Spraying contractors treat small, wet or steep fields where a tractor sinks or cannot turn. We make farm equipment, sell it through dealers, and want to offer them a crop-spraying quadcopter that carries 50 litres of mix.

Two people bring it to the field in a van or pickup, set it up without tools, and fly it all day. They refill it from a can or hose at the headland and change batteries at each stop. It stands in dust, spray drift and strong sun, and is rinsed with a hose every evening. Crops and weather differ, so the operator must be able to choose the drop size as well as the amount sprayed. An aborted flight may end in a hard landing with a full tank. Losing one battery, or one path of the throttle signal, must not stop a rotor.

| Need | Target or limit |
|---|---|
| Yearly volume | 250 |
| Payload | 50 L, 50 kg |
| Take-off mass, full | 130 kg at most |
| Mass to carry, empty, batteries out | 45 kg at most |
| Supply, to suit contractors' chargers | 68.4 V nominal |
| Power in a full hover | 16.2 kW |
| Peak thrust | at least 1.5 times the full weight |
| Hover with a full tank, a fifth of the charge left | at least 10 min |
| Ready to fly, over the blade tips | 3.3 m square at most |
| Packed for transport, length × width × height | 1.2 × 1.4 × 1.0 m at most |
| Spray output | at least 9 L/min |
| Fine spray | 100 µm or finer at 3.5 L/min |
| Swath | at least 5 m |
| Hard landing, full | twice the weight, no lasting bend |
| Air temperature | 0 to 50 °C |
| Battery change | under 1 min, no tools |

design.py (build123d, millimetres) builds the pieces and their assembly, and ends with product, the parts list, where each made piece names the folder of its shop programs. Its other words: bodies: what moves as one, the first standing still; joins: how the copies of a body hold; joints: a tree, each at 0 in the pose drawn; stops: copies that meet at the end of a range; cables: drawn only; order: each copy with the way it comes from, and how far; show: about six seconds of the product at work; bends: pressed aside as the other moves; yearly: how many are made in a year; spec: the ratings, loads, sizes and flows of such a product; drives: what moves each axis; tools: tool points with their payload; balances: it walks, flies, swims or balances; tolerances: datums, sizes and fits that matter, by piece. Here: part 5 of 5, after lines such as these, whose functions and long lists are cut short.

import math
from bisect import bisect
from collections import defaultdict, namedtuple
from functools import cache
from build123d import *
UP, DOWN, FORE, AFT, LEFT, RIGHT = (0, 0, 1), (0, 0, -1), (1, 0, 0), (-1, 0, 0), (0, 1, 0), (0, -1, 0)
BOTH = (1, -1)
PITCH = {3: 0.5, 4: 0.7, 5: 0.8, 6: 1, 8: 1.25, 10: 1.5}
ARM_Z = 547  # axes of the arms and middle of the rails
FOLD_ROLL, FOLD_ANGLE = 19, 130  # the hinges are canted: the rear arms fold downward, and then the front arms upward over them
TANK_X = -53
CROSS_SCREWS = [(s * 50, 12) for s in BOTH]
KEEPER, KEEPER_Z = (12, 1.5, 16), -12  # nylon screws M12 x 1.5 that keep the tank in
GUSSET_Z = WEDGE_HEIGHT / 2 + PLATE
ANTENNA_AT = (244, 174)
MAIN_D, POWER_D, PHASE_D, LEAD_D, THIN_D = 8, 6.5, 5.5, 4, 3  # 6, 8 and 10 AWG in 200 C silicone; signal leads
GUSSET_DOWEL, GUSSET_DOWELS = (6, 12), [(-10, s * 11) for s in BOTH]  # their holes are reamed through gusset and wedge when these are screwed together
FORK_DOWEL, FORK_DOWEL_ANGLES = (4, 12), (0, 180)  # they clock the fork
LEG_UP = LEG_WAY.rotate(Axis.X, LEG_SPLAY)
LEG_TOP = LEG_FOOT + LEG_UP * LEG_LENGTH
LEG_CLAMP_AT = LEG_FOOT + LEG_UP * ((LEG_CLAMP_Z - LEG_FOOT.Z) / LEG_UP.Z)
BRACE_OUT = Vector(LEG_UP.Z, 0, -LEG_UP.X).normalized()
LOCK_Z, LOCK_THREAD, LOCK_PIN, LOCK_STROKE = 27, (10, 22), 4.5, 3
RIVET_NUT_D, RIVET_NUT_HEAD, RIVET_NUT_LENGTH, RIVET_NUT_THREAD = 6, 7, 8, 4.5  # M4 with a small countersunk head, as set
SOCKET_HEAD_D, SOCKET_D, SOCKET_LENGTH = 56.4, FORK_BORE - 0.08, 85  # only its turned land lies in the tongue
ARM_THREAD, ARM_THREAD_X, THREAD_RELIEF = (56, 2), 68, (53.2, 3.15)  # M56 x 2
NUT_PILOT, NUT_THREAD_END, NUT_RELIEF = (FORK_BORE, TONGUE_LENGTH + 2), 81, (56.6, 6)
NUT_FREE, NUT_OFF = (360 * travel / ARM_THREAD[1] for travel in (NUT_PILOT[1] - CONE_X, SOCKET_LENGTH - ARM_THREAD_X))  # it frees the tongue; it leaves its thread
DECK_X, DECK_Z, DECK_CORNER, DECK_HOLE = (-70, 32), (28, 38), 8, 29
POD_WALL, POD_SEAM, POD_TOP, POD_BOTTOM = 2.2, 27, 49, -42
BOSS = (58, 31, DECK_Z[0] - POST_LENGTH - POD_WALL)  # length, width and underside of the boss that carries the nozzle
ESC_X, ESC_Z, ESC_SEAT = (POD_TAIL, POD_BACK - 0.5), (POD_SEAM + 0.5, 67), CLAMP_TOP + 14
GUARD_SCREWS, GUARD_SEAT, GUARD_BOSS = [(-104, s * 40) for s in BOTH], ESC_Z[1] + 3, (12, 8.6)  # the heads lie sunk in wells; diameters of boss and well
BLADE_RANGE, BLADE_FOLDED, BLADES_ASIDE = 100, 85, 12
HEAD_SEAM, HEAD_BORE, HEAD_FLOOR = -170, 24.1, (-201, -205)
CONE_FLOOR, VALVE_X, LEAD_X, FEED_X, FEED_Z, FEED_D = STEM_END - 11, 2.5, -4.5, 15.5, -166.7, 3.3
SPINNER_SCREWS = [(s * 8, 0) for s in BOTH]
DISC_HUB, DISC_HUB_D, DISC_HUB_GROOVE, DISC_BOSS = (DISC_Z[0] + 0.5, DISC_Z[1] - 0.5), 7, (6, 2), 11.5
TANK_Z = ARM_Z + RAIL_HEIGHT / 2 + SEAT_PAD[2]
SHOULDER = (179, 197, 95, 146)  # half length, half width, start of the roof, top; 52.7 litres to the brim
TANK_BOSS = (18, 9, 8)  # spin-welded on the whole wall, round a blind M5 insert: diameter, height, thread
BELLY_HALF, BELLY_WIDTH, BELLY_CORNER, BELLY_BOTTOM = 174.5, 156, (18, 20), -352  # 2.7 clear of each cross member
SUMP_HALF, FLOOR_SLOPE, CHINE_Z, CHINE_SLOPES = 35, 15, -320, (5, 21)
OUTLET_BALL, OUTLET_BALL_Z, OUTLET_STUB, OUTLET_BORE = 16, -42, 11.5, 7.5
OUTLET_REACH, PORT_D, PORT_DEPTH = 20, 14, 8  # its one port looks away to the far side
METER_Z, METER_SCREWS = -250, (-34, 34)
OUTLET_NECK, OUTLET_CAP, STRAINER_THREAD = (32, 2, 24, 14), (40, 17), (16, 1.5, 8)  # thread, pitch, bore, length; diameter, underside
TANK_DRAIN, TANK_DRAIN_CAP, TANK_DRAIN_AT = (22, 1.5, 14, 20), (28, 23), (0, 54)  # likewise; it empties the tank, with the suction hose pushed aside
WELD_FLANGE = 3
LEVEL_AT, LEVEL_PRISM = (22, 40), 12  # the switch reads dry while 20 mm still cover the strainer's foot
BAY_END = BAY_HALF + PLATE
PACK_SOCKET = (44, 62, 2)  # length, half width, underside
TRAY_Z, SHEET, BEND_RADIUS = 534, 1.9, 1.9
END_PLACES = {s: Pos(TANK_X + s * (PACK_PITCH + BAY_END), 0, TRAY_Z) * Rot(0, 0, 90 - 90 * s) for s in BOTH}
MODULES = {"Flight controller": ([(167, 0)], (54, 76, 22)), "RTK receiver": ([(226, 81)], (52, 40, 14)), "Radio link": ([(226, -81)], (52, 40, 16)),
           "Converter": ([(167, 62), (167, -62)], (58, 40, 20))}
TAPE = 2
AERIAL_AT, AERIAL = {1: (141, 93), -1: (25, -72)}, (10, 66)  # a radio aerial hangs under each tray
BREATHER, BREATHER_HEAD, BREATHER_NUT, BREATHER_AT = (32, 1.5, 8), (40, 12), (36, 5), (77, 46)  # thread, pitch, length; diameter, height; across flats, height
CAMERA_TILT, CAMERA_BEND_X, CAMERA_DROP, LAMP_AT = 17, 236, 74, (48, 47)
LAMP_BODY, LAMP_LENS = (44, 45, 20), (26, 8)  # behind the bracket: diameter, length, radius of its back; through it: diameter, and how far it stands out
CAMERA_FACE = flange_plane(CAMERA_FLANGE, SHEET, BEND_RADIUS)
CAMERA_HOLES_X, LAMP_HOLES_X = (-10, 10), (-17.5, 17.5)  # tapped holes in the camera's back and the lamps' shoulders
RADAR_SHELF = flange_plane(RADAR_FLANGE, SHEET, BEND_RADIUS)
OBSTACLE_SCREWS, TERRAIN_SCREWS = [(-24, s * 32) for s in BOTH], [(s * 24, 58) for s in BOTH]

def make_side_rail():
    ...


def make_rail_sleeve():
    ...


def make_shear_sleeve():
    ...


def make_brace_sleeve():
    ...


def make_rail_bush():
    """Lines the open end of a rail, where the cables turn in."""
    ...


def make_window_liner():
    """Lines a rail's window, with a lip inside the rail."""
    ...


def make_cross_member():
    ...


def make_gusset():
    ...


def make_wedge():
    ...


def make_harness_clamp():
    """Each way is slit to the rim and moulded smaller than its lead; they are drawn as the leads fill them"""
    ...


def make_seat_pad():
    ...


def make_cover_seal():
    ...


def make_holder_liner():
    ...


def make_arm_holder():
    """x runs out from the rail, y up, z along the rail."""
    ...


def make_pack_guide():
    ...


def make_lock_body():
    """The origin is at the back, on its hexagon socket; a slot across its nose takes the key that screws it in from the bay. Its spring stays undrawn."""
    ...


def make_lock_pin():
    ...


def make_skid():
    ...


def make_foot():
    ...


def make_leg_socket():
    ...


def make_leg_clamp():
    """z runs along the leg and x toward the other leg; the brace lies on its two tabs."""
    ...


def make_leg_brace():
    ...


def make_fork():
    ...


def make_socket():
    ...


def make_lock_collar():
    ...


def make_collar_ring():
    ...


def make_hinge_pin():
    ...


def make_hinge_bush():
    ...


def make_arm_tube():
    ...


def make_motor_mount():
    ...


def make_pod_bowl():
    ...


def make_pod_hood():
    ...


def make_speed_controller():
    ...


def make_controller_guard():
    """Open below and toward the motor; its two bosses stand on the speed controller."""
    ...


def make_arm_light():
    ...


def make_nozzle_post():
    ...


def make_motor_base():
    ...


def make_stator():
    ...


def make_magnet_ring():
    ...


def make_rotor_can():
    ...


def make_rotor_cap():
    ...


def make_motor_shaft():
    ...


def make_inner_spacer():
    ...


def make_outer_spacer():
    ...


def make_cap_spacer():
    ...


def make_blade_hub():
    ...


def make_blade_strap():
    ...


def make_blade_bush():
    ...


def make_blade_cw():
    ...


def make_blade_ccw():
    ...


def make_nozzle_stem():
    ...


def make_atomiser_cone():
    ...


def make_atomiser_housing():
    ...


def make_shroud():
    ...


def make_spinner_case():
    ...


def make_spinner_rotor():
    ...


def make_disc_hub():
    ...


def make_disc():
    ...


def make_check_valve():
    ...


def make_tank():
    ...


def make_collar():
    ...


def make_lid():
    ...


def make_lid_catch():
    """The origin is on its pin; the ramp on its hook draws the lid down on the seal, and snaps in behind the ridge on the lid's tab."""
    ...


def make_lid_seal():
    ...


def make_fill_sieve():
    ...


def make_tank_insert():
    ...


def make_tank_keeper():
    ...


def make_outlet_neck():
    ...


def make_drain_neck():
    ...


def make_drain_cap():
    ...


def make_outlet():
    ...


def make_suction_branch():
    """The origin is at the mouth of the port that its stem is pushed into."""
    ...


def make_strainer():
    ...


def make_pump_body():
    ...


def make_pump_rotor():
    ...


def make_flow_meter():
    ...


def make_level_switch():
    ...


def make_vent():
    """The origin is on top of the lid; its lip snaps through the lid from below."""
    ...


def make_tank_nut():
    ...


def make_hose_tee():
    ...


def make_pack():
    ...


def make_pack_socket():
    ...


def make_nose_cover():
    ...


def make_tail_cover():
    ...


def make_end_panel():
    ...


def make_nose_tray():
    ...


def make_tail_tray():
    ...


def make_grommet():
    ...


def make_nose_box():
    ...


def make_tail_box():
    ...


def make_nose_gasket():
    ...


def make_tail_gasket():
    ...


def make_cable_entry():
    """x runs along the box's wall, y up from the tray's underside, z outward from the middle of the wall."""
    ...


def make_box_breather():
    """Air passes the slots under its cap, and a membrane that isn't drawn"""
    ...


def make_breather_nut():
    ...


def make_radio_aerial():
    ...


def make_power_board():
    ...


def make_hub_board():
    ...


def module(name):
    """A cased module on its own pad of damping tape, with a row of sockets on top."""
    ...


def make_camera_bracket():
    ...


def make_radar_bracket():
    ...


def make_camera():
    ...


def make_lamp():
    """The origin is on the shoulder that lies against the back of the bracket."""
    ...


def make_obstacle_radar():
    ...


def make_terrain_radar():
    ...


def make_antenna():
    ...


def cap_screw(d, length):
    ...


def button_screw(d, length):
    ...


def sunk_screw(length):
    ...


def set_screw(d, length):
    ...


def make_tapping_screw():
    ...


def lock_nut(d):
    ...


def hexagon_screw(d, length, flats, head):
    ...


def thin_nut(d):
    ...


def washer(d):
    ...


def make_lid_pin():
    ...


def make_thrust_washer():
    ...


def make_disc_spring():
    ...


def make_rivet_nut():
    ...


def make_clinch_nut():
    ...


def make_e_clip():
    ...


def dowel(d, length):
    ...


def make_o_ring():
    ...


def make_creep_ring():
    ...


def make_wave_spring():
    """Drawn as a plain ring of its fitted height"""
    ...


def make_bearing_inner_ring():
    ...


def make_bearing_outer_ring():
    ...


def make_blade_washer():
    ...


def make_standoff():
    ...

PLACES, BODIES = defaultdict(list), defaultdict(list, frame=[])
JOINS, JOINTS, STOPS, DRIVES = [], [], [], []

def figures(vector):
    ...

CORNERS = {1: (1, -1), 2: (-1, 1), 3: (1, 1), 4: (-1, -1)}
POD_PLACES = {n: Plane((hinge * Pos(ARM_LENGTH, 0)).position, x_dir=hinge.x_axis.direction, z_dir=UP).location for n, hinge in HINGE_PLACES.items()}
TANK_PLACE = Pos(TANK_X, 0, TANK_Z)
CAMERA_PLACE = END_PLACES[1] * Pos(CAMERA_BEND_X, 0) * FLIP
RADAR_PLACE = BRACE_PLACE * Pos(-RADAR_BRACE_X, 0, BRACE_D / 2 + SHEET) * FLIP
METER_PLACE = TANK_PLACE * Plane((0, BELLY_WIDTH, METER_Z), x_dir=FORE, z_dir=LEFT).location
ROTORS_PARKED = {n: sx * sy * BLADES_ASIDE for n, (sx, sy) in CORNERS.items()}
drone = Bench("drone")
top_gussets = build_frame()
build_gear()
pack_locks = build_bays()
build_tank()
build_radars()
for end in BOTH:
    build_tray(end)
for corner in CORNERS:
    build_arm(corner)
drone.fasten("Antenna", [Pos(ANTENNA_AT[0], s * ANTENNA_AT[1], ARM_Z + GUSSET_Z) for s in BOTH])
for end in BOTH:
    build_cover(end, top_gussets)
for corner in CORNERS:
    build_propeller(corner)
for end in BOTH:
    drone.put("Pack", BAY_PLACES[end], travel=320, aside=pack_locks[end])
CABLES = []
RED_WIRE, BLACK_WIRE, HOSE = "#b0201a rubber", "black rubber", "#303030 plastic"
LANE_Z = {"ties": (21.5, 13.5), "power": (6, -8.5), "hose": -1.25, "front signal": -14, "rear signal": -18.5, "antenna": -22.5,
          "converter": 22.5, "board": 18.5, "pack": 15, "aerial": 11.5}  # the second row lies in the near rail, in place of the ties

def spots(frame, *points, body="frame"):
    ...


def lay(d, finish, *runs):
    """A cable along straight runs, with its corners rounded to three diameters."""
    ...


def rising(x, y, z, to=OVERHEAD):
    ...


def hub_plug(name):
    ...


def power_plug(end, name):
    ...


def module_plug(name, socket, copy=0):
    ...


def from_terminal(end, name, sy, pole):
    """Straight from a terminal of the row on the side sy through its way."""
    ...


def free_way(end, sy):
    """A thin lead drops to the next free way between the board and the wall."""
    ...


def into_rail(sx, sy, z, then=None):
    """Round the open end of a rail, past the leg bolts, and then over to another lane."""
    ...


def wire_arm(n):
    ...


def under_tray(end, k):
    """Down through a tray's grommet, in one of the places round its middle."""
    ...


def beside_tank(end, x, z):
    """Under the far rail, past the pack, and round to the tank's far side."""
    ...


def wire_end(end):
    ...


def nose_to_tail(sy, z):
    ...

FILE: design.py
def wire_nose():
    nose, tail = END_PLACES[1], END_PLACES[-1]
    for pole, (finish, z) in enumerate(zip((RED_WIRE, BLACK_WIRE), LANE_Z["ties"])):
        lay(MAIN_D, finish, from_terminal(1, "tie", 1, pole), nose_to_tail(1, z), from_terminal(-1, "tie", 1, pole)[::-1])
    lay(THIN_D, BLACK_WIRE, hub_plug("board 1"), power_plug(1, "sense")[::-1])
    lay(THIN_D, BLACK_WIRE, hub_plug("board 2"), free_way(1, -1), nose_to_tail(-1, LANE_Z["board"]), free_way(-1, -1)[::-1], power_plug(-1, "sense")[::-1])
    lay(THIN_D, BLACK_WIRE, hub_plug("pack 1"), free_way(1, 0))
    lay(THIN_D, BLACK_WIRE, hub_plug("pack 2"), free_way(1, -1), nose_to_tail(-1, LANE_Z["pack"]), spots(tail, (70, 138, 34), (22, 130, 34), (22, PACK_SOCKET[1], 34)))
    lay(LEAD_D, BLACK_WIRE, power_plug(1, "converter"), module_plug("Converter", -1)[::-1])
    lay(LEAD_D, BLACK_WIRE, module_plug("Converter", 1), hub_plug("supply")[::-1])
    lay(LEAD_D, BLACK_WIRE, module_plug("Converter", -1, 1), free_way(1, -1), nose_to_tail(-1, LANE_Z["converter"]), free_way(-1, -1)[::-1], power_plug(-1, "converter")[::-1])
    lay(LEAD_D, BLACK_WIRE, module_plug("Converter", 1, 1), hub_plug("backup")[::-1])
    lay(LEAD_D, BLACK_WIRE, hub_plug("controller"), module_plug("Flight controller", 0)[::-1])
    lay(LEAD_D, BLACK_WIRE, hub_plug("throttle"), module_plug("Flight controller", -1)[::-1])
    lay(THIN_D, BLACK_WIRE, hub_plug("radio"), module_plug("Radio link", 1)[::-1])
    lay(THIN_D, BLACK_WIRE, module_plug("Flight controller", 1), module_plug("RTK receiver", -1)[::-1])
    for socket, sy in enumerate((-1, 1)):
        x, y = ANTENNA_AT
        lay(THIN_D, BLACK_WIRE, module_plug("RTK receiver", socket), free_way(1, sy), into_rail(1, sy, LANE_Z["antenna"]), spots(Pos(x, sy * y, ARM_Z), (34, sy * 7, 18), (0, 0, 18), (0, 0, GUSSET_Z - 4)))
    (x, y), (length, _, height) = MODULES["Radio link"][0][0], MODULES["Radio link"][1]
    coax = [spots(nose, *rising(x + s * (length / 2 - 8), y - 12, SHEET + TAPE + height)) for s in BOTH]
    lay(THIN_D, BLACK_WIRE, coax[0], spots(nose, *rising(*AERIAL_AT[1], 7))[::-1])
    lay(THIN_D, BLACK_WIRE, coax[1], free_way(1, -1), nose_to_tail(-1, LANE_Z["aerial"]),
        spots(tail, (70, 142, 26), (30, 134, 9), (8, 80, 9), (AERIAL_AT[-1][0], -20, 9), (*AERIAL_AT[-1], 9)))
    face = CAMERA_PLACE * CAMERA_FACE.location
    lay(THIN_D, BLACK_WIRE, module_plug("Radio link", 0), free_way(1, 1), under_tray(1, 1), spots(face, (-8, 16, 40), (0, 40, 14), (0, CAMERA_DROP - 8, 14), (0, CAMERA_DROP - 8, 0)))
    for k, s in enumerate(BOTH, 1):
        x, y = s * LAMP_AT[0], LAMP_AT[1]
        lay(THIN_D, BLACK_WIRE, hub_plug(f"lamp {k}"), free_way(1, 1), under_tray(1, 1 + k), spots(nose, (152, 104, -26)), spots(face, (x, y - 34, 20), (x, y - LAMP_BODY[0] / 2, 20)))
    down_leg = spots(Pos(0, -26), LEG_TOP - LEG_UP * 70 + BRACE_OUT * 10, LEG_CLAMP_AT + LEG_UP * 24 + BRACE_OUT * 10)
    lay(THIN_D, BLACK_WIRE, hub_plug("obstacle"), free_way(1, 1), under_tray(1, 4), down_leg, spots(RADAR_PLACE, (-72, -90, 10), (-72, -20, -10), (-52, -20, -10)))
    lay(THIN_D, BLACK_WIRE, hub_plug("terrain"), free_way(1, 1), under_tray(1, 5), down_leg, spots(RADAR_PLACE * RADAR_SHELF.location, (80, 50, -12), (35, 50, -12)))
    lay(THIN_D, BLACK_WIRE, hub_plug("meter"), free_way(1, 1), under_tray(1, 6), beside_tank(1, 50, 502), spots(METER_PLACE, (50, -16, 14), (27, -16, 14)))
    lay(THIN_D, BLACK_WIRE, hub_plug("level"), free_way(1, 1), under_tray(1, 7), beside_tank(1, 60, 506), spots(TANK_PLACE, (60, 196, METER_Z), (LEVEL_AT[0], 196, CHINE_Z), (LEVEL_AT[0], 196, BELLY_BOTTOM - 28),
        (*LEVEL_AT, BELLY_BOTTOM - 28), (*LEVEL_AT, BELLY_BOTTOM - 12)))


for corner in CORNERS:
    wire_arm(corner)
for end in BOTH:
    wire_end(end)
wire_nose()

# ---------------------------------------------------------------- The pieces
ALLOY, HARD_ALLOY, SHEET_ALLOY, NYLON = "aluminium 6061-T6", "aluminium 7075-T6", "aluminium 5052-H32", "PA6-GF30"
ANODISED, POWDER, BLACK, RED, NATURAL = "#2a2a2c anodised", "#2c2c2e paint", "#29292b plastic", "#f0140f plastic", "#d9d9d9 plastic"


def thread(male, d, start, end, pitch=None):
    return {"male": male, "d": d, "pitch": pitch or PITCH[d], "from": figures(Vector(start)), "to": figures(Vector(end))}


def neck_thread(male, neck):
    d, pitch, _, length = neck
    return thread(male, d, (0, 0, -WELD_FLANGE - 2 * (not male)), (0, 0, -length), pitch)


def made(material, finish, *names, **words):
    return {name: {"folder": name.lower().replace(" ", "_"), "material": material, "finish": finish, **words} for name in names}


def bought(what, material, finish, grams, *threads, **words):
    return {"bought": what, "material": material, "finish": finish, "grams": grams, **({"threads": list(threads)} if threads else {}), **words}


PUMP = "brushless motor with diaphragm pump head and controller, 44 to 80 V 60 W, 8 L/min, ports on both sides with two plugs"
SPINNER = "sealed brushless motor 2427, 72 V 60 W, with shaft seal"
MOTOR_KIT = "frameless brushless outrunner motor 128 x 27, 36N42P, 45 rpm/V, 72 V 9 kW"
BLADE = "folding propeller blade 54 inch, {}, carbon-epoxy on a foam core, with a metal-lined 12 mm eye, in balanced pairs"
PLUNGER = "stainless spring plunger M10 x 22 with hexagon socket, 4.5 mm round-nosed pin, 3 mm stroke, 50 to 100 N"
PIECES = {
    **made(ALLOY, POWDER, "Side rail", "Cross member", "Skid"),
    **made("aluminium 6061-T4", POWDER, "Leg brace"),
    **made(ALLOY, ANODISED, "Gusset", "Wedge", "Leg socket", "Motor mount", "Motor base", "Rotor cap", "Atomiser housing", "Shroud", "Nozzle stem", "Atomiser cone"),
    **made(ALLOY, ANODISED, "Socket", threads=[thread(True, ARM_THREAD[0], (ARM_THREAD_X, 0, 0), (SOCKET_LENGTH, 0, 0), ARM_THREAD[1])]),
    **made(ALLOY, ANODISED, "Lock collar", threads=[thread(False, ARM_THREAD[0], (ARM_THREAD_X, 0, 0), (NUT_THREAD_END, 0, 0), ARM_THREAD[1])]),
    **made(ALLOY, "aluminium", "Inner spacer", "Outer spacer", "Cap spacer", "Rail sleeve", "Brace sleeve"),
    **made(HARD_ALLOY, ANODISED, "Blade hub", "Blade strap"),
    **made("aluminium 7075-T73", ANODISED, "Fork"),
    **made(SHEET_ALLOY, ANODISED, "Nose tray", "Tail tray", "End panel", "Camera bracket", "Radar bracket"),
    **made("stainless steel 303", "stainless steel", "Motor shaft", "Blade bush", "Disc hub"),
    **made("stainless steel 420", "stainless steel", "Hinge pin"),
    **made("stainless steel 304", "stainless steel", "Shear sleeve"),
    **made("mild steel S235", "#3a3a3c paint", "Rotor can"),
    **made(NYLON, BLACK, "Pod bowl", "Pod hood", "Controller guard", "Arm holder", "Pack guide"),
    **made("acetal (POM)", BLACK, "Disc"),
    **made("HDPE", NATURAL, "Tank"),
    **made("HDPE", BLACK, "Collar"),
    **made("PP", BLACK, "Lid"),
    **made("PA12", BLACK, "Lid catch"),
    **made("ASA", BLACK, "Nose box", "Tail box"),
    **made("ASA", RED, "Nose cover", "Tail cover"),
    **made("rubber EPDM", "black rubber", "Foot", "Seat pad", "Cover seal", "Holder liner"),
    **made("foam", "black rubber", "Lid seal", "Nose gasket", "Tail gasket"),  # closed-cell EPDM
    **made("FR4", "green", "Power board", "Hub board"),
    "Blade CW": bought(BLADE.format("clockwise"), "carbon fibre", BLACK, 210),
    "Blade CCW": bought(BLADE.format("anticlockwise"), "carbon fibre", BLACK, 210),
    "Arm tube": bought("roll-wrapped carbon tube 50 x 47 with an insulating glass outer ply, cut and drilled to order", "carbon fibre", "#38383a plastic", 227),
    "Hinge bush": bought("wrapped bronze flanged bush 10 x 12 x 10 with a PTFE lining", "phosphor bronze", "bronze", 4),
    "Leg clamp": bought("stainless P-clamp for 31.75 tube, band 22 x 1.5", "stainless steel 304", "blackened steel", 44),
    "Lock body": bought(PLUNGER, "stainless steel 303", "stainless steel", 8, thread(True, LOCK_THREAD[0], (0, 0, 0), (0, 0, -LOCK_THREAD[1]))),
    "Lock pin": bought(PLUNGER, "stainless steel 420", "stainless steel", 3),
    "Stator": bought(MOTOR_KIT, "electrical steel M270-35A", "copper", 1340),
    "Magnet ring": bought(MOTOR_KIT, "neodymium", "nickel", 190),
    "Bearing outer ring": {"bought": "BEARING 6003"},  # ordered with a rubber seal on each side (2RS)
    "Bearing inner ring": {"bought": "BEARING 6003"},
    "Wave spring": bought("stainless bearing preload wave spring for a 35 mm bore, 4.1 high, 90 N at 2", "stainless spring steel 301", "stainless steel", 1),
    "Collar ring": {"bought": "ORING 50x2", "material": "rubber FKM"},
    "Creep ring": {"bought": "ORING 35x1.5", "material": "rubber FKM"},
    "Speed controller": bought("potted speed controller 18S, 120 A, 200 A peak, in a closed aluminium case with two tapped M4 holes on top, with isolated pulse and CAN throttle inputs, a 2 A atomiser output and a 12 V light output",
                               ALLOY, ANODISED, 280, *(thread(False, 4, (*p, ESC_Z[1]), (*p, ESC_Z[1] - 8)) for p in GUARD_SCREWS)),
    "Arm light": bought("LED marker light 12 V 1 W in a rubber collar, for a 19 mm hole", "PC", BLACK, 9),
    "Nozzle post": bought("hexagon spacer M4 x 80, male-female, 7 across flats", HARD_ALLOY, "aluminium", 9, thread(True, 4, (0, 0, DECK_Z[0]), (0, 0, DECK_Z[0] + 8)),
                          thread(False, 4, (0, 0, BOSS[2] + POD_WALL), (0, 0, BOSS[2] + POD_WALL + 12))),
    "Spinner case": bought(SPINNER, "stainless steel 304", "stainless steel", 32, *(thread(False, 3, (*p, HEAD_FLOOR[0]), (*p, HEAD_FLOOR[0] + 5.5)) for p in SPINNER_SCREWS)),
    "Spinner rotor": bought(SPINNER, "stainless steel 304", "stainless steel", 20, thread(True, 4, (0, 0, DISC_HUB[1] - 6), (0, 0, DISC_HUB[1] + 1))),
    "Check valve": bought("check valve M5 to 6 mm barb, opens at 0.3 bar", "stainless steel 316", "stainless steel", 6, thread(True, 5, (0, 0, 0), (0, 0, -5))),
    "Blade washer": bought("PTFE thrust washer 12 x 32 x 1", "PTFE", "#555555 plastic", 2),
    "Thrust washer": bought("hardened stainless thrust washer AS 1226", "stainless steel 420", "stainless steel", 3),
    "Disc spring": bought("stainless disc spring DIN 2093 C 25", "stainless spring steel 301", "stainless steel", 2),
    "Lid pin": bought("knurled drive pin for plastics, 3 x 40", "stainless steel 316", "stainless steel", 2),  # its knurl is drawn plain
    "Tank insert": bought("spin-weld boss with a blind stainless M5 insert", "HDPE", NATURAL, 5, thread(False, 5, (0, 0, TANK_BOSS[1]), (0, 0, TANK_BOSS[1] - TANK_BOSS[2]))),
    "Tank keeper": bought("nylon set screw M12 x 1.5 x 16, flat point", NYLON, BLACK, 2, thread(True, KEEPER[0], (0, 0, 0), (0, 0, -KEEPER[2]), KEEPER[1])),
    "Outlet neck": bought("spin-weld tank neck M32 x 2", "HDPE", NATURAL, 6, neck_thread(True, OUTLET_NECK)),
    "Outlet": bought("filter cap M32 x 2 with FKM seal, and a swivel elbow with a 10 mm push-in port", "PP", BLACK, 15, neck_thread(False, OUTLET_NECK),
                     thread(True, STRAINER_THREAD[0], (0, 0, -OUTLET_NECK[3]), (0, 0, STRAINER_THREAD[2] - OUTLET_NECK[3]), STRAINER_THREAD[1])),
    "Suction branch": bought("plug-in Y with a 10 mm stem and two 10 mm push-in ports", "acetal (POM)", BLACK, 12),
    "Drain neck": bought("spin-weld drain spout M22 x 1.5", "HDPE", NATURAL, 5, neck_thread(True, TANK_DRAIN)),
    "Drain cap": bought("drain cap M22 x 1.5 with FKM seal", "PP", NATURAL, 5, neck_thread(False, TANK_DRAIN)),
    "Strainer": bought("suction strainer M16, 50 mesh", "PP", BLACK, 10, thread(False, STRAINER_THREAD[0], (0, 0, 0), (0, 0, STRAINER_THREAD[2]), STRAINER_THREAD[1])),
    "Fill sieve": bought("filler basket 116 x 236 x 40, 20 mesh", "PP", BLACK, 46),
    "Vent": bought("snap-in tank vent for a 6 mm hole, with check membrane", "rubber FKM", "black rubber", 2),
    "Level switch": bought("optical level switch M12 with FKM seal, 5 V", "PP", BLACK, 8, thread(True, 12, (0, 0, -1), (0, 0, -10), 1.5)),
    "Tank nut": bought("back nut M12 x 1.5", "PP", NATURAL, 1, thread(False, 12, (0, 0, 0), (0, 0, 5), 1.5)),
    "Flow meter": bought("two-channel electromagnetic flow meter 12 V", "PP", BLACK, 110),
    "Hose tee": bought("push-in tee for 8 mm hose, with foot", "acetal (POM)", BLACK, 12),
    "Pump body": bought(PUMP, "PA6-GF30", BLACK, 545),
    "Pump rotor": bought(PUMP, "steel C45", "steel", 140),
    "Pack": bought("lithium pack 18S 68.4 V 30 Ah with protection, fuse, thermistor and CAN", ALLOY, "#a09c88 paint", 13300),
    "Pack socket": bought("sealed floating blind-mate anti-spark pack socket 80 V 300 A, with CAN pins", "PBT-GF30", BLACK, 260, *(thread(False, 5, (BAY_END, *p), (BAY_END + 12, *p)) for p in CROSS_SCREWS)),
    "Flight controller": bought("flight controller 12 V with inertial sensors, compass, barometer, pulse outputs and two terminated CAN ports", ALLOY, ANODISED, 110),
    "RTK receiver": bought("dual-antenna RTK receiver 12 V", ALLOY, ANODISED, 45),
    "Radio link": bought("control and video radio 12 V with two aerial sockets", ALLOY, ANODISED, 50),
    "Converter": bought("step-down converter 80 V to 12 V 10 A", ALLOY, "aluminium", 85),
    "Camera": bought("camera 2 megapixel 12 V", "PC", BLACK, 50, *(thread(False, 4, (x, 0, 0), (x, 0, -8)) for x in CAMERA_HOLES_X)),
    "Lamp": bought("LED spotlight 12 V 5 W", ALLOY, ANODISED, 45, *(thread(False, 4, (x, 0, 0), (x, 0, 8)) for x in LAMP_HOLES_X)),
    "Obstacle radar": bought("obstacle radar 77 GHz 12 V, with a beam of 60 degrees in elevation", "PC", BLACK, 140, *(thread(False, 4, (*p, 0), (*p, -8)) for p in OBSTACLE_SCREWS)),
    "Terrain radar": bought("terrain radar 24 GHz 12 V", "PC", BLACK, 95, *(thread(False, 4, (*p, 0), (*p, -8)) for p in TERRAIN_SCREWS)),
    "Antenna": bought("helical RTK antenna on an M10 x 1 stud", "ASA", BLACK, 22, thread(True, 10, (0, 0, 0), (0, 0, -4), 1)),
    "Rail bush": bought("open end bush 63.5 x 25.4 for a 53.5 x 20.4 opening", "rubber EPDM", "black rubber", 2),
    "Window liner": bought("edge grommet for a 55 x 35 opening", "rubber EPDM", "black rubber", 1),
    "Harness clamp": bought("slit multi-hole gland insert 30 with a 33 collar, for leads of 8, 6.5, 6.5 and 4 mm", "rubber EPDM", "black rubber", 8),
    "Cable entry": bought("split membrane cable entry IP65, 4 x 8 mm and 12 x 4 mm", "TPE", "black rubber", 17),
    "Box breather": bought("membrane vent M32 x 1.5 IP67 with its seal, 16 L/min at 12 mbar", "PC", BLACK, 14, thread(True, BREATHER[0], (0, 0, -1), (0, 0, -BREATHER[2]), BREATHER[1])),
    "Breather nut": bought("back nut M32 x 1.5", NYLON, BLACK, 3, thread(False, BREATHER[0], (0, 0, 0), (0, 0, BREATHER_NUT[1]), BREATHER[1])),
    "Radio aerial": bought("stub aerial 2.4 GHz on a sealed M6 bulkhead socket", "ASA", BLACK, 12, thread(True, 6, (0, 0, 1), (0, 0, 7))),
    "Grommet": bought("open grommet 18 x 22", "rubber EPDM", "black rubber", 2),
    "Rivet nut": bought("blind rivet nut M4 with a small countersunk head", "stainless steel 304", "stainless steel", 1,
                        thread(False, 4, (0, 0, RIVET_NUT_THREAD - RIVET_NUT_LENGTH), (0, 0, -RIVET_NUT_LENGTH)), set=True),
    "Clinch nut": {"bought": "CLINCH M4"},
    "Standoff": {"bought": "STANDOFF M3x10"},
    "E-clip": {"bought": "DIN6799 8"},
    "O-ring": {"bought": "ORING 3x1", "material": "rubber FKM"},
    "Tapping screw": {"bought": "TAPPING 2.9x9.5", "material": "stainless steel 316", "finish": "blackened steel"},
}
STANDARDS = {"Cap screw": "ISO4762", "Button screw": "ISO7380", "Countersunk screw": "ISO10642", "Set screw": "ISO4026", "Hexagon screw": "ISO4017", "Thin nut": "ISO4035", "Lock nut": "ISO10511", "Washer": "ISO7089", "Dowel": "ISO2338"}
for piece in PLACES.keys() - PIECES.keys():
    kind, size = piece.rsplit(" ", 1)
    PIECES[piece] = {"bought": f"{STANDARDS[kind]} {size}", "material": "stainless steel 316", "finish": "blackened steel"}  # A4-80

if __name__ == "__main__":
    assembly = Compound(children=[
        *[at * make_side_rail() for at in PLACES["Side rail"]],  # Side rail
        *[at * make_cross_member() for at in PLACES["Cross member"]],  # Cross member
        *[at * make_rivet_nut() for at in PLACES["Rivet nut"]],  # Rivet nut
        *[at * make_rail_sleeve() for at in PLACES["Rail sleeve"]],  # Rail sleeve
        *[at * make_rail_bush() for at in PLACES["Rail bush"]],  # Rail bush
        *[at * make_window_liner() for at in PLACES["Window liner"]],  # Window liner
        *[at * make_wedge() for at in PLACES["Wedge"]],  # Wedge
        *[at * make_harness_clamp() for at in PLACES["Harness clamp"]],  # Harness clamp
        *[at * dowel(*GUSSET_DOWEL) for at in PLACES["Dowel 6x12"]],  # Dowel 6x12
        *[at * dowel(*FORK_DOWEL) for at in PLACES["Dowel 4x12"]],  # Dowel 4x12

        *[at * make_gusset() for at in PLACES["Gusset"]],  # Gusset
        *[at * button_screw(5, 12) for at in PLACES["Button screw M5x12"]],  # Button screw M5x12
        *[at * make_shear_sleeve() for at in PLACES["Shear sleeve"]],  # Shear sleeve
        *[at * washer(6) for at in PLACES["Washer M6"]],  # Washer M6
        *[at * cap_screw(6, 85) for at in PLACES["Cap screw M6x85"]],  # Cap screw M6x85
        *[at * lock_nut(6) for at in PLACES["Lock nut M6"]],  # Lock nut M6
        *[at * make_seat_pad() for at in PLACES["Seat pad"]],  # Seat pad
        *[at * make_skid() for at in PLACES["Skid"]],  # Skid
        *[at * make_foot() for at in PLACES["Foot"]],  # Foot
        *[at * make_leg_socket() for at in PLACES["Leg socket"]],  # Leg socket
        *[at * cap_screw(5, 50) for at in PLACES["Cap screw M5x50"]],  # Cap screw M5x50
        *[at * lock_nut(5) for at in PLACES["Lock nut M5"]],  # Lock nut M5
        *[at * make_leg_clamp() for at in PLACES["Leg clamp"]],  # Leg clamp
        *[at * make_leg_brace() for at in PLACES["Leg brace"]],  # Leg brace
        *[at * cap_screw(5, 16) for at in PLACES["Cap screw M5x16"]],  # Cap screw M5x16
        *[at * washer(5) for at in PLACES["Washer M5"]],  # Washer M5
        *[at * make_pack_guide() for at in PLACES["Pack guide"]],  # Pack guide
        *[at * make_lock_body() for at in PLACES["Lock body"]],  # Lock body
        *[at * make_lock_pin() for at in PLACES["Lock pin"]],  # Lock pin
        *[at * button_screw(4, 10) for at in PLACES["Button screw M4x10"]],  # Button screw M4x10
        *[at * make_pack_socket() for at in PLACES["Pack socket"]],  # Pack socket
        *[at * sunk_screw(12) for at in PLACES["Countersunk screw M5x12"]],  # Countersunk screw M5x12
        *[at * make_tank() for at in PLACES["Tank"]],  # Tank
        *[at * make_tank_insert() for at in PLACES["Tank insert"]],  # Tank insert
        *[at * make_tank_keeper() for at in PLACES["Tank keeper"]],  # Tank keeper
        *[at * make_outlet_neck() for at in PLACES["Outlet neck"]],  # Outlet neck
        *[at * make_drain_neck() for at in PLACES["Drain neck"]],  # Drain neck
        *[at * make_drain_cap() for at in PLACES["Drain cap"]],  # Drain cap
        *[at * make_outlet() for at in PLACES["Outlet"]],  # Outlet
        *[at * make_strainer() for at in PLACES["Strainer"]],  # Strainer
        *[at * make_collar() for at in PLACES["Collar"]],  # Collar
        *[at * make_level_switch() for at in PLACES["Level switch"]],  # Level switch
        *[at * make_tank_nut() for at in PLACES["Tank nut"]],  # Tank nut
        *[at * make_vent() for at in PLACES["Vent"]],  # Vent
        *[at * make_lid_seal() for at in PLACES["Lid seal"]],  # Lid seal
        *[at * make_fill_sieve() for at in PLACES["Fill sieve"]],  # Fill sieve
        *[at * make_lid() for at in PLACES["Lid"]],  # Lid
        *[at * make_lid_catch() for at in PLACES["Lid catch"]],  # Lid catch
        *[at * make_lid_pin() for at in PLACES["Lid pin"]],  # Lid pin
        *[at * make_flow_meter() for at in PLACES["Flow meter"]],  # Flow meter
        *[at * cap_screw(5, 10) for at in PLACES["Cap screw M5x10"]],  # Cap screw M5x10
        *[at * make_pump_body() for at in PLACES["Pump body"]],  # Pump body
        *[at * make_pump_rotor() for at in PLACES["Pump rotor"]],  # Pump rotor
        *[at * make_suction_branch() for at in PLACES["Suction branch"]],  # Suction branch
        *[at * make_radar_bracket() for at in PLACES["Radar bracket"]],  # Radar bracket
        *[at * make_obstacle_radar() for at in PLACES["Obstacle radar"]],  # Obstacle radar
        *[at * make_terrain_radar() for at in PLACES["Terrain radar"]],  # Terrain radar
        *[at * button_screw(4, 8) for at in PLACES["Button screw M4x8"]],  # Button screw M4x8
        *[at * make_brace_sleeve() for at in PLACES["Brace sleeve"]],  # Brace sleeve
        *[at * cap_screw(4, 30) for at in PLACES["Cap screw M4x30"]],  # Cap screw M4x30
        *[at * washer(4) for at in PLACES["Washer M4"]],  # Washer M4
        *[at * lock_nut(4) for at in PLACES["Lock nut M4"]],  # Lock nut M4
        *[at * make_nose_tray() for at in PLACES["Nose tray"]],  # Nose tray
        *[at * make_standoff() for at in PLACES["Standoff"]],  # Standoff
        *[at * make_clinch_nut() for at in PLACES["Clinch nut"]],  # Clinch nut
        *[at * make_grommet() for at in PLACES["Grommet"]],  # Grommet
        *[at * make_power_board() for at in PLACES["Power board"]],  # Power board
        *[at * cap_screw(3, 8) for at in PLACES["Cap screw M3x8"]],  # Cap screw M3x8
        *[at * make_hub_board() for at in PLACES["Hub board"]],  # Hub board
        *[at * module("Flight controller") for at in PLACES["Flight controller"]],  # Flight controller
        *[at * module("RTK receiver") for at in PLACES["RTK receiver"]],  # RTK receiver
        *[at * module("Radio link") for at in PLACES["Radio link"]],  # Radio link
        *[at * module("Converter") for at in PLACES["Converter"]],  # Converter
        *[at * make_hose_tee() for at in PLACES["Hose tee"]],  # Hose tee
        *[at * make_camera_bracket() for at in PLACES["Camera bracket"]],  # Camera bracket
        *[at * make_camera() for at in PLACES["Camera"]],  # Camera
        *[at * make_lamp() for at in PLACES["Lamp"]],  # Lamp
        *[at * hexagon_screw(4, 10, 7, 2.8) for at in PLACES["Hexagon screw M4x10"]],  # Hexagon screw M4x10
        *[at * make_tail_tray() for at in PLACES["Tail tray"]],  # Tail tray
        *[at * make_radio_aerial() for at in PLACES["Radio aerial"]],  # Radio aerial
        *[at * make_nose_gasket() for at in PLACES["Nose gasket"]],  # Nose gasket
        *[at * make_tail_gasket() for at in PLACES["Tail gasket"]],  # Tail gasket
        *[at * make_cable_entry() for at in PLACES["Cable entry"]],  # Cable entry
        *[at * make_nose_box() for at in PLACES["Nose box"]],  # Nose box
        *[at * make_tail_box() for at in PLACES["Tail box"]],  # Tail box
        *[at * make_box_breather() for at in PLACES["Box breather"]],  # Box breather
        *[at * make_breather_nut() for at in PLACES["Breather nut"]],  # Breather nut
        *[at * make_arm_holder() for at in PLACES["Arm holder"]],  # Arm holder
        *[at * button_screw(4, 12) for at in PLACES["Button screw M4x12"]],  # Button screw M4x12
        *[at * make_holder_liner() for at in PLACES["Holder liner"]],  # Holder liner
        *[at * make_fork() for at in PLACES["Fork"]],  # Fork
        *[at * cap_screw(6, 16) for at in PLACES["Cap screw M6x16"]],  # Cap screw M6x16
        *[at * make_socket() for at in PLACES["Socket"]],  # Socket
        *[at * make_hinge_bush() for at in PLACES["Hinge bush"]],  # Hinge bush
        *[at * thin_nut(6) for at in PLACES["Thin nut M6"]],  # Thin nut M6
        *[at * make_arm_tube() for at in PLACES["Arm tube"]],  # Arm tube
        *[at * cap_screw(5, 65) for at in PLACES["Cap screw M5x65"]],  # Cap screw M5x65
        *[at * make_motor_mount() for at in PLACES["Motor mount"]],  # Motor mount
        *[at * set_screw(5, 6) for at in PLACES["Set screw M5x6"]],  # Set screw M5x6
        *[at * cap_screw(5, 18) for at in PLACES["Cap screw M5x18"]],  # Cap screw M5x18
        *[at * make_speed_controller() for at in PLACES["Speed controller"]],  # Speed controller
        *[at * make_controller_guard() for at in PLACES["Controller guard"]],  # Controller guard
        *[at * cap_screw(4, 20) for at in PLACES["Cap screw M4x20"]],  # Cap screw M4x20
        *[at * make_pod_hood() for at in PLACES["Pod hood"]],  # Pod hood
        *[at * make_motor_base() for at in PLACES["Motor base"]],  # Motor base
        *[at * dowel(4, 6) for at in PLACES["Dowel 4x6"]],  # Dowel 4x6
        *[at * make_stator() for at in PLACES["Stator"]],  # Stator
        *[at * make_bearing_outer_ring() for at in PLACES["Bearing outer ring"]],  # Bearing outer ring
        *[at * make_bearing_inner_ring() for at in PLACES["Bearing inner ring"]],  # Bearing inner ring
        *[at * make_outer_spacer() for at in PLACES["Outer spacer"]],  # Outer spacer
        *[at * make_inner_spacer() for at in PLACES["Inner spacer"]],  # Inner spacer
        *[at * make_creep_ring() for at in PLACES["Creep ring"]],  # Creep ring
        *[at * make_wave_spring() for at in PLACES["Wave spring"]],  # Wave spring
        *[at * make_rotor_cap() for at in PLACES["Rotor cap"]],  # Rotor cap
        *[at * make_motor_shaft() for at in PLACES["Motor shaft"]],  # Motor shaft
        *[at * make_cap_spacer() for at in PLACES["Cap spacer"]],  # Cap spacer
        *[at * make_rotor_can() for at in PLACES["Rotor can"]],  # Rotor can
        *[at * button_screw(3, 6) for at in PLACES["Button screw M3x6"]],  # Button screw M3x6
        *[at * make_magnet_ring() for at in PLACES["Magnet ring"]],  # Magnet ring
        *[at * washer(10) for at in PLACES["Washer M10"]],  # Washer M10
        *[at * button_screw(10, 16) for at in PLACES["Button screw M10x16"]],  # Button screw M10x16
        *[at * cap_screw(5, 20) for at in PLACES["Cap screw M5x20"]],  # Cap screw M5x20
        *[at * make_nozzle_post() for at in PLACES["Nozzle post"]],  # Nozzle post
        *[at * make_pod_bowl() for at in PLACES["Pod bowl"]],  # Pod bowl
        *[at * make_arm_light() for at in PLACES["Arm light"]],  # Arm light
        *[at * make_tapping_screw() for at in PLACES["Tapping screw"]],  # Tapping screw
        *[at * make_atomiser_housing() for at in PLACES["Atomiser housing"]],  # Atomiser housing
        *[at * make_shroud() for at in PLACES["Shroud"]],  # Shroud
        *[at * make_spinner_case() for at in PLACES["Spinner case"]],  # Spinner case
        *[at * make_spinner_rotor() for at in PLACES["Spinner rotor"]],  # Spinner rotor
        *[at * button_screw(3, 8) for at in PLACES["Button screw M3x8"]],  # Button screw M3x8
        *[at * make_o_ring() for at in PLACES["O-ring"]],  # O-ring
        *[at * make_atomiser_cone() for at in PLACES["Atomiser cone"]],  # Atomiser cone
        *[at * set_screw(4, 4) for at in PLACES["Set screw M4x4"]],  # Set screw M4x4
        *[at * set_screw(4, 5) for at in PLACES["Set screw M4x5"]],  # Set screw M4x5
        *[at * cap_screw(3, 40) for at in PLACES["Cap screw M3x40"]],  # Cap screw M3x40
        *[at * make_disc() for at in PLACES["Disc"]],  # Disc
        *[at * make_disc_hub() for at in PLACES["Disc hub"]],  # Disc hub
        *[at * make_check_valve() for at in PLACES["Check valve"]],  # Check valve
        *[at * make_nozzle_stem() for at in PLACES["Nozzle stem"]],  # Nozzle stem
        *[at * cap_screw(4, 16) for at in PLACES["Cap screw M4x16"]],  # Cap screw M4x16
        *[at * make_hinge_pin() for at in PLACES["Hinge pin"]],  # Hinge pin
        *[at * make_e_clip() for at in PLACES["E-clip"]],  # E-clip
        *[at * make_lock_collar() for at in PLACES["Lock collar"]],  # Lock collar
        *[at * make_collar_ring() for at in PLACES["Collar ring"]],  # Collar ring
        *[at * make_antenna() for at in PLACES["Antenna"]],  # Antenna
        *[at * make_cover_seal() for at in PLACES["Cover seal"]],  # Cover seal
        *[at * make_nose_cover() for at in PLACES["Nose cover"]],  # Nose cover
        *[at * make_end_panel() for at in PLACES["End panel"]],  # End panel
        *[at * make_tail_cover() for at in PLACES["Tail cover"]],  # Tail cover
        *[at * make_blade_hub() for at in PLACES["Blade hub"]],  # Blade hub
        *[at * make_blade_bush() for at in PLACES["Blade bush"]],  # Blade bush
        *[at * make_blade_washer() for at in PLACES["Blade washer"]],  # Blade washer
        *[at * make_blade_ccw() for at in PLACES["Blade CCW"]],  # Blade CCW
        *[at * make_thrust_washer() for at in PLACES["Thrust washer"]],  # Thrust washer
        *[at * make_disc_spring() for at in PLACES["Disc spring"]],  # Disc spring
        *[at * make_blade_strap() for at in PLACES["Blade strap"]],  # Blade strap
        *[at * button_screw(8, 30) for at in PLACES["Button screw M8x30"]],  # Button screw M8x30
        *[at * thin_nut(8) for at in PLACES["Thin nut M8"]],  # Thin nut M8
        *[at * make_blade_cw() for at in PLACES["Blade CW"]],  # Blade CW
        *[at * make_pack() for at in PLACES["Pack"]],  # Pack
    ])

ROTORS = {f"rotor {n}": ROTORS_PARKED[n] - sx * sy * 1080 for n, (sx, sy) in CORNERS.items()}
SPRAYING = {**ROTORS, **{f"disc {n}": 2160 for n in CORNERS}, "pump 1": 1440, "pump 2": 1440}
BLADES_IN = {f"blade {n}{side}": s * BLADE_FOLDED for n in CORNERS for side, s in zip("ab", BOTH)}

product = {
    "name": "50 litre crop-spraying quadcopter",
    "yearly": 250,
    "pieces": PIECES,
    "bodies": dict(BODIES),
    "joins": JOINS,
    "joints": JOINTS,
    "stops": STOPS,
    "bends": [["Lid seal-1", "Lid-1"]],
    "drives": DRIVES,
    "tolerances": {"together": [["Gusset", "Wedge"]]},
    "tools": [{"on": "Tank-1", "at": [TANK_X, 0, TANK_Z - 100], "payload_kg": 50}],
    "balances": True,
    # 68.4 V, 237 A hovering and 570 A for seconds: two 18S packs with their own protection and fuse, through 300 A anti-spark sockets (285 A each) and two 6 AWG
    #   leads a pole to the two power boards, which 6 AWG ties join (119 A if one pack drops out). All these end in ring lugs on 250 A press-fit terminals, in vented, sealed boxes.
    #   Each board feeds two 120 A speed controllers (8 AWG pairs in the arm tubes, 142 A for seconds) and, through ceramic fuses that break 10 kA, one pump (1 A) and one
    #   converter. The plugs for pump, converter and sense lead are of three different series, so that none fits another's place.
    # Each speed controller drives its rotor (three phase leads), its atomiser (one three-core lead down the stem) and its arm light (12 V), without sensors or brakes.
    # 12 V, 2 x 10 A: either converter, through diodes on the hub board, feeds the flight controller (and the RTK receiver with its two antennas) and,
    #   on diodes and a fuse of its own, the radio (and the camera); the radio has an aerial under each tray. The nose board's converter alone feeds both radars, the flow
    #   meter, the switched lamps and the 5 V regulator, each through its own resettable fuse.
    # 5 V, 0.1 A: the hub's regulator, for the level switch. A sense lead to each power board brings back the bus voltage and carries the pump's command.
    # Throttle: each speed controller has a pulse line of its own from the flight controller, and follows the propulsion CAN if that fails. This bus (1 Mbit/s) serves nothing
    #   else: it runs out and back in each arm's six-core lead, as one line of 15 m without stubs, with 120 ohms at each end. No single fault takes both from a rotor but in its own lead.
    # A second CAN (250 kbit/s, stubs under 1.4 m, 120 ohms at the flight controller and the hub) serves both packs (cells, current and temperature), the radars and the meter.
    # From the rail's end to the pod each arm's leads and hose lie in braided sleeving, which isn't drawn
    # The pilot's radio has a guarded stop button, and a key without which no rotor can start. The controllers stop without either signal, and lifting the packs out isolates everything.
    # Liquid: strainer and outlet (with a drain cap beside them), a Y to both pumps, flow meter, tees under the trays, and a hose in each arm to the atomiser's check valve.
    "cables": CABLES,
    "order": drone.steps,
    "show": [{"move": SPRAYING, "seconds": 3.5, "steady": True},
             {"move": {**BLADES_IN, **{f"lock {n}": NUT_FREE for n in CORNERS}}, "seconds": 1.5},
             *({"move": {f"fold {n}": FOLD_ANGLE for n, (sx, _) in CORNERS.items() if sx == end}, "seconds": 1.5} for end in (-1, 1))],
    "spec": {"grams": 65400, "volts": 68.4, "watts": 16200,
             "loads": [{"on": "Blade hub-1", "newtons": 500, "way": list(UP)}, {"on": "Tank-1", "newtons": 490, "way": list(DOWN)}],
             "flows": [{"of": "water", "in": drone.at(TANK_PLACE).point(0, 0, SHOULDER[2]), "out": drone.at(TANK_PLACE).point(0, OUTLET_REACH - PORT_DEPTH, BELLY_BOTTOM + OUTLET_BALL_Z), "bore": 6},
                       *({"of": "water", "in": drone.at(pod).point(VALVE_X, 0, CONE_FLOOR + 25), "out": drone.at(pod).point(FEED_X, 0, HEAD_FLOOR[1] + 2), "bore": 2.5} for pod in POD_PLACES.values())]},
}
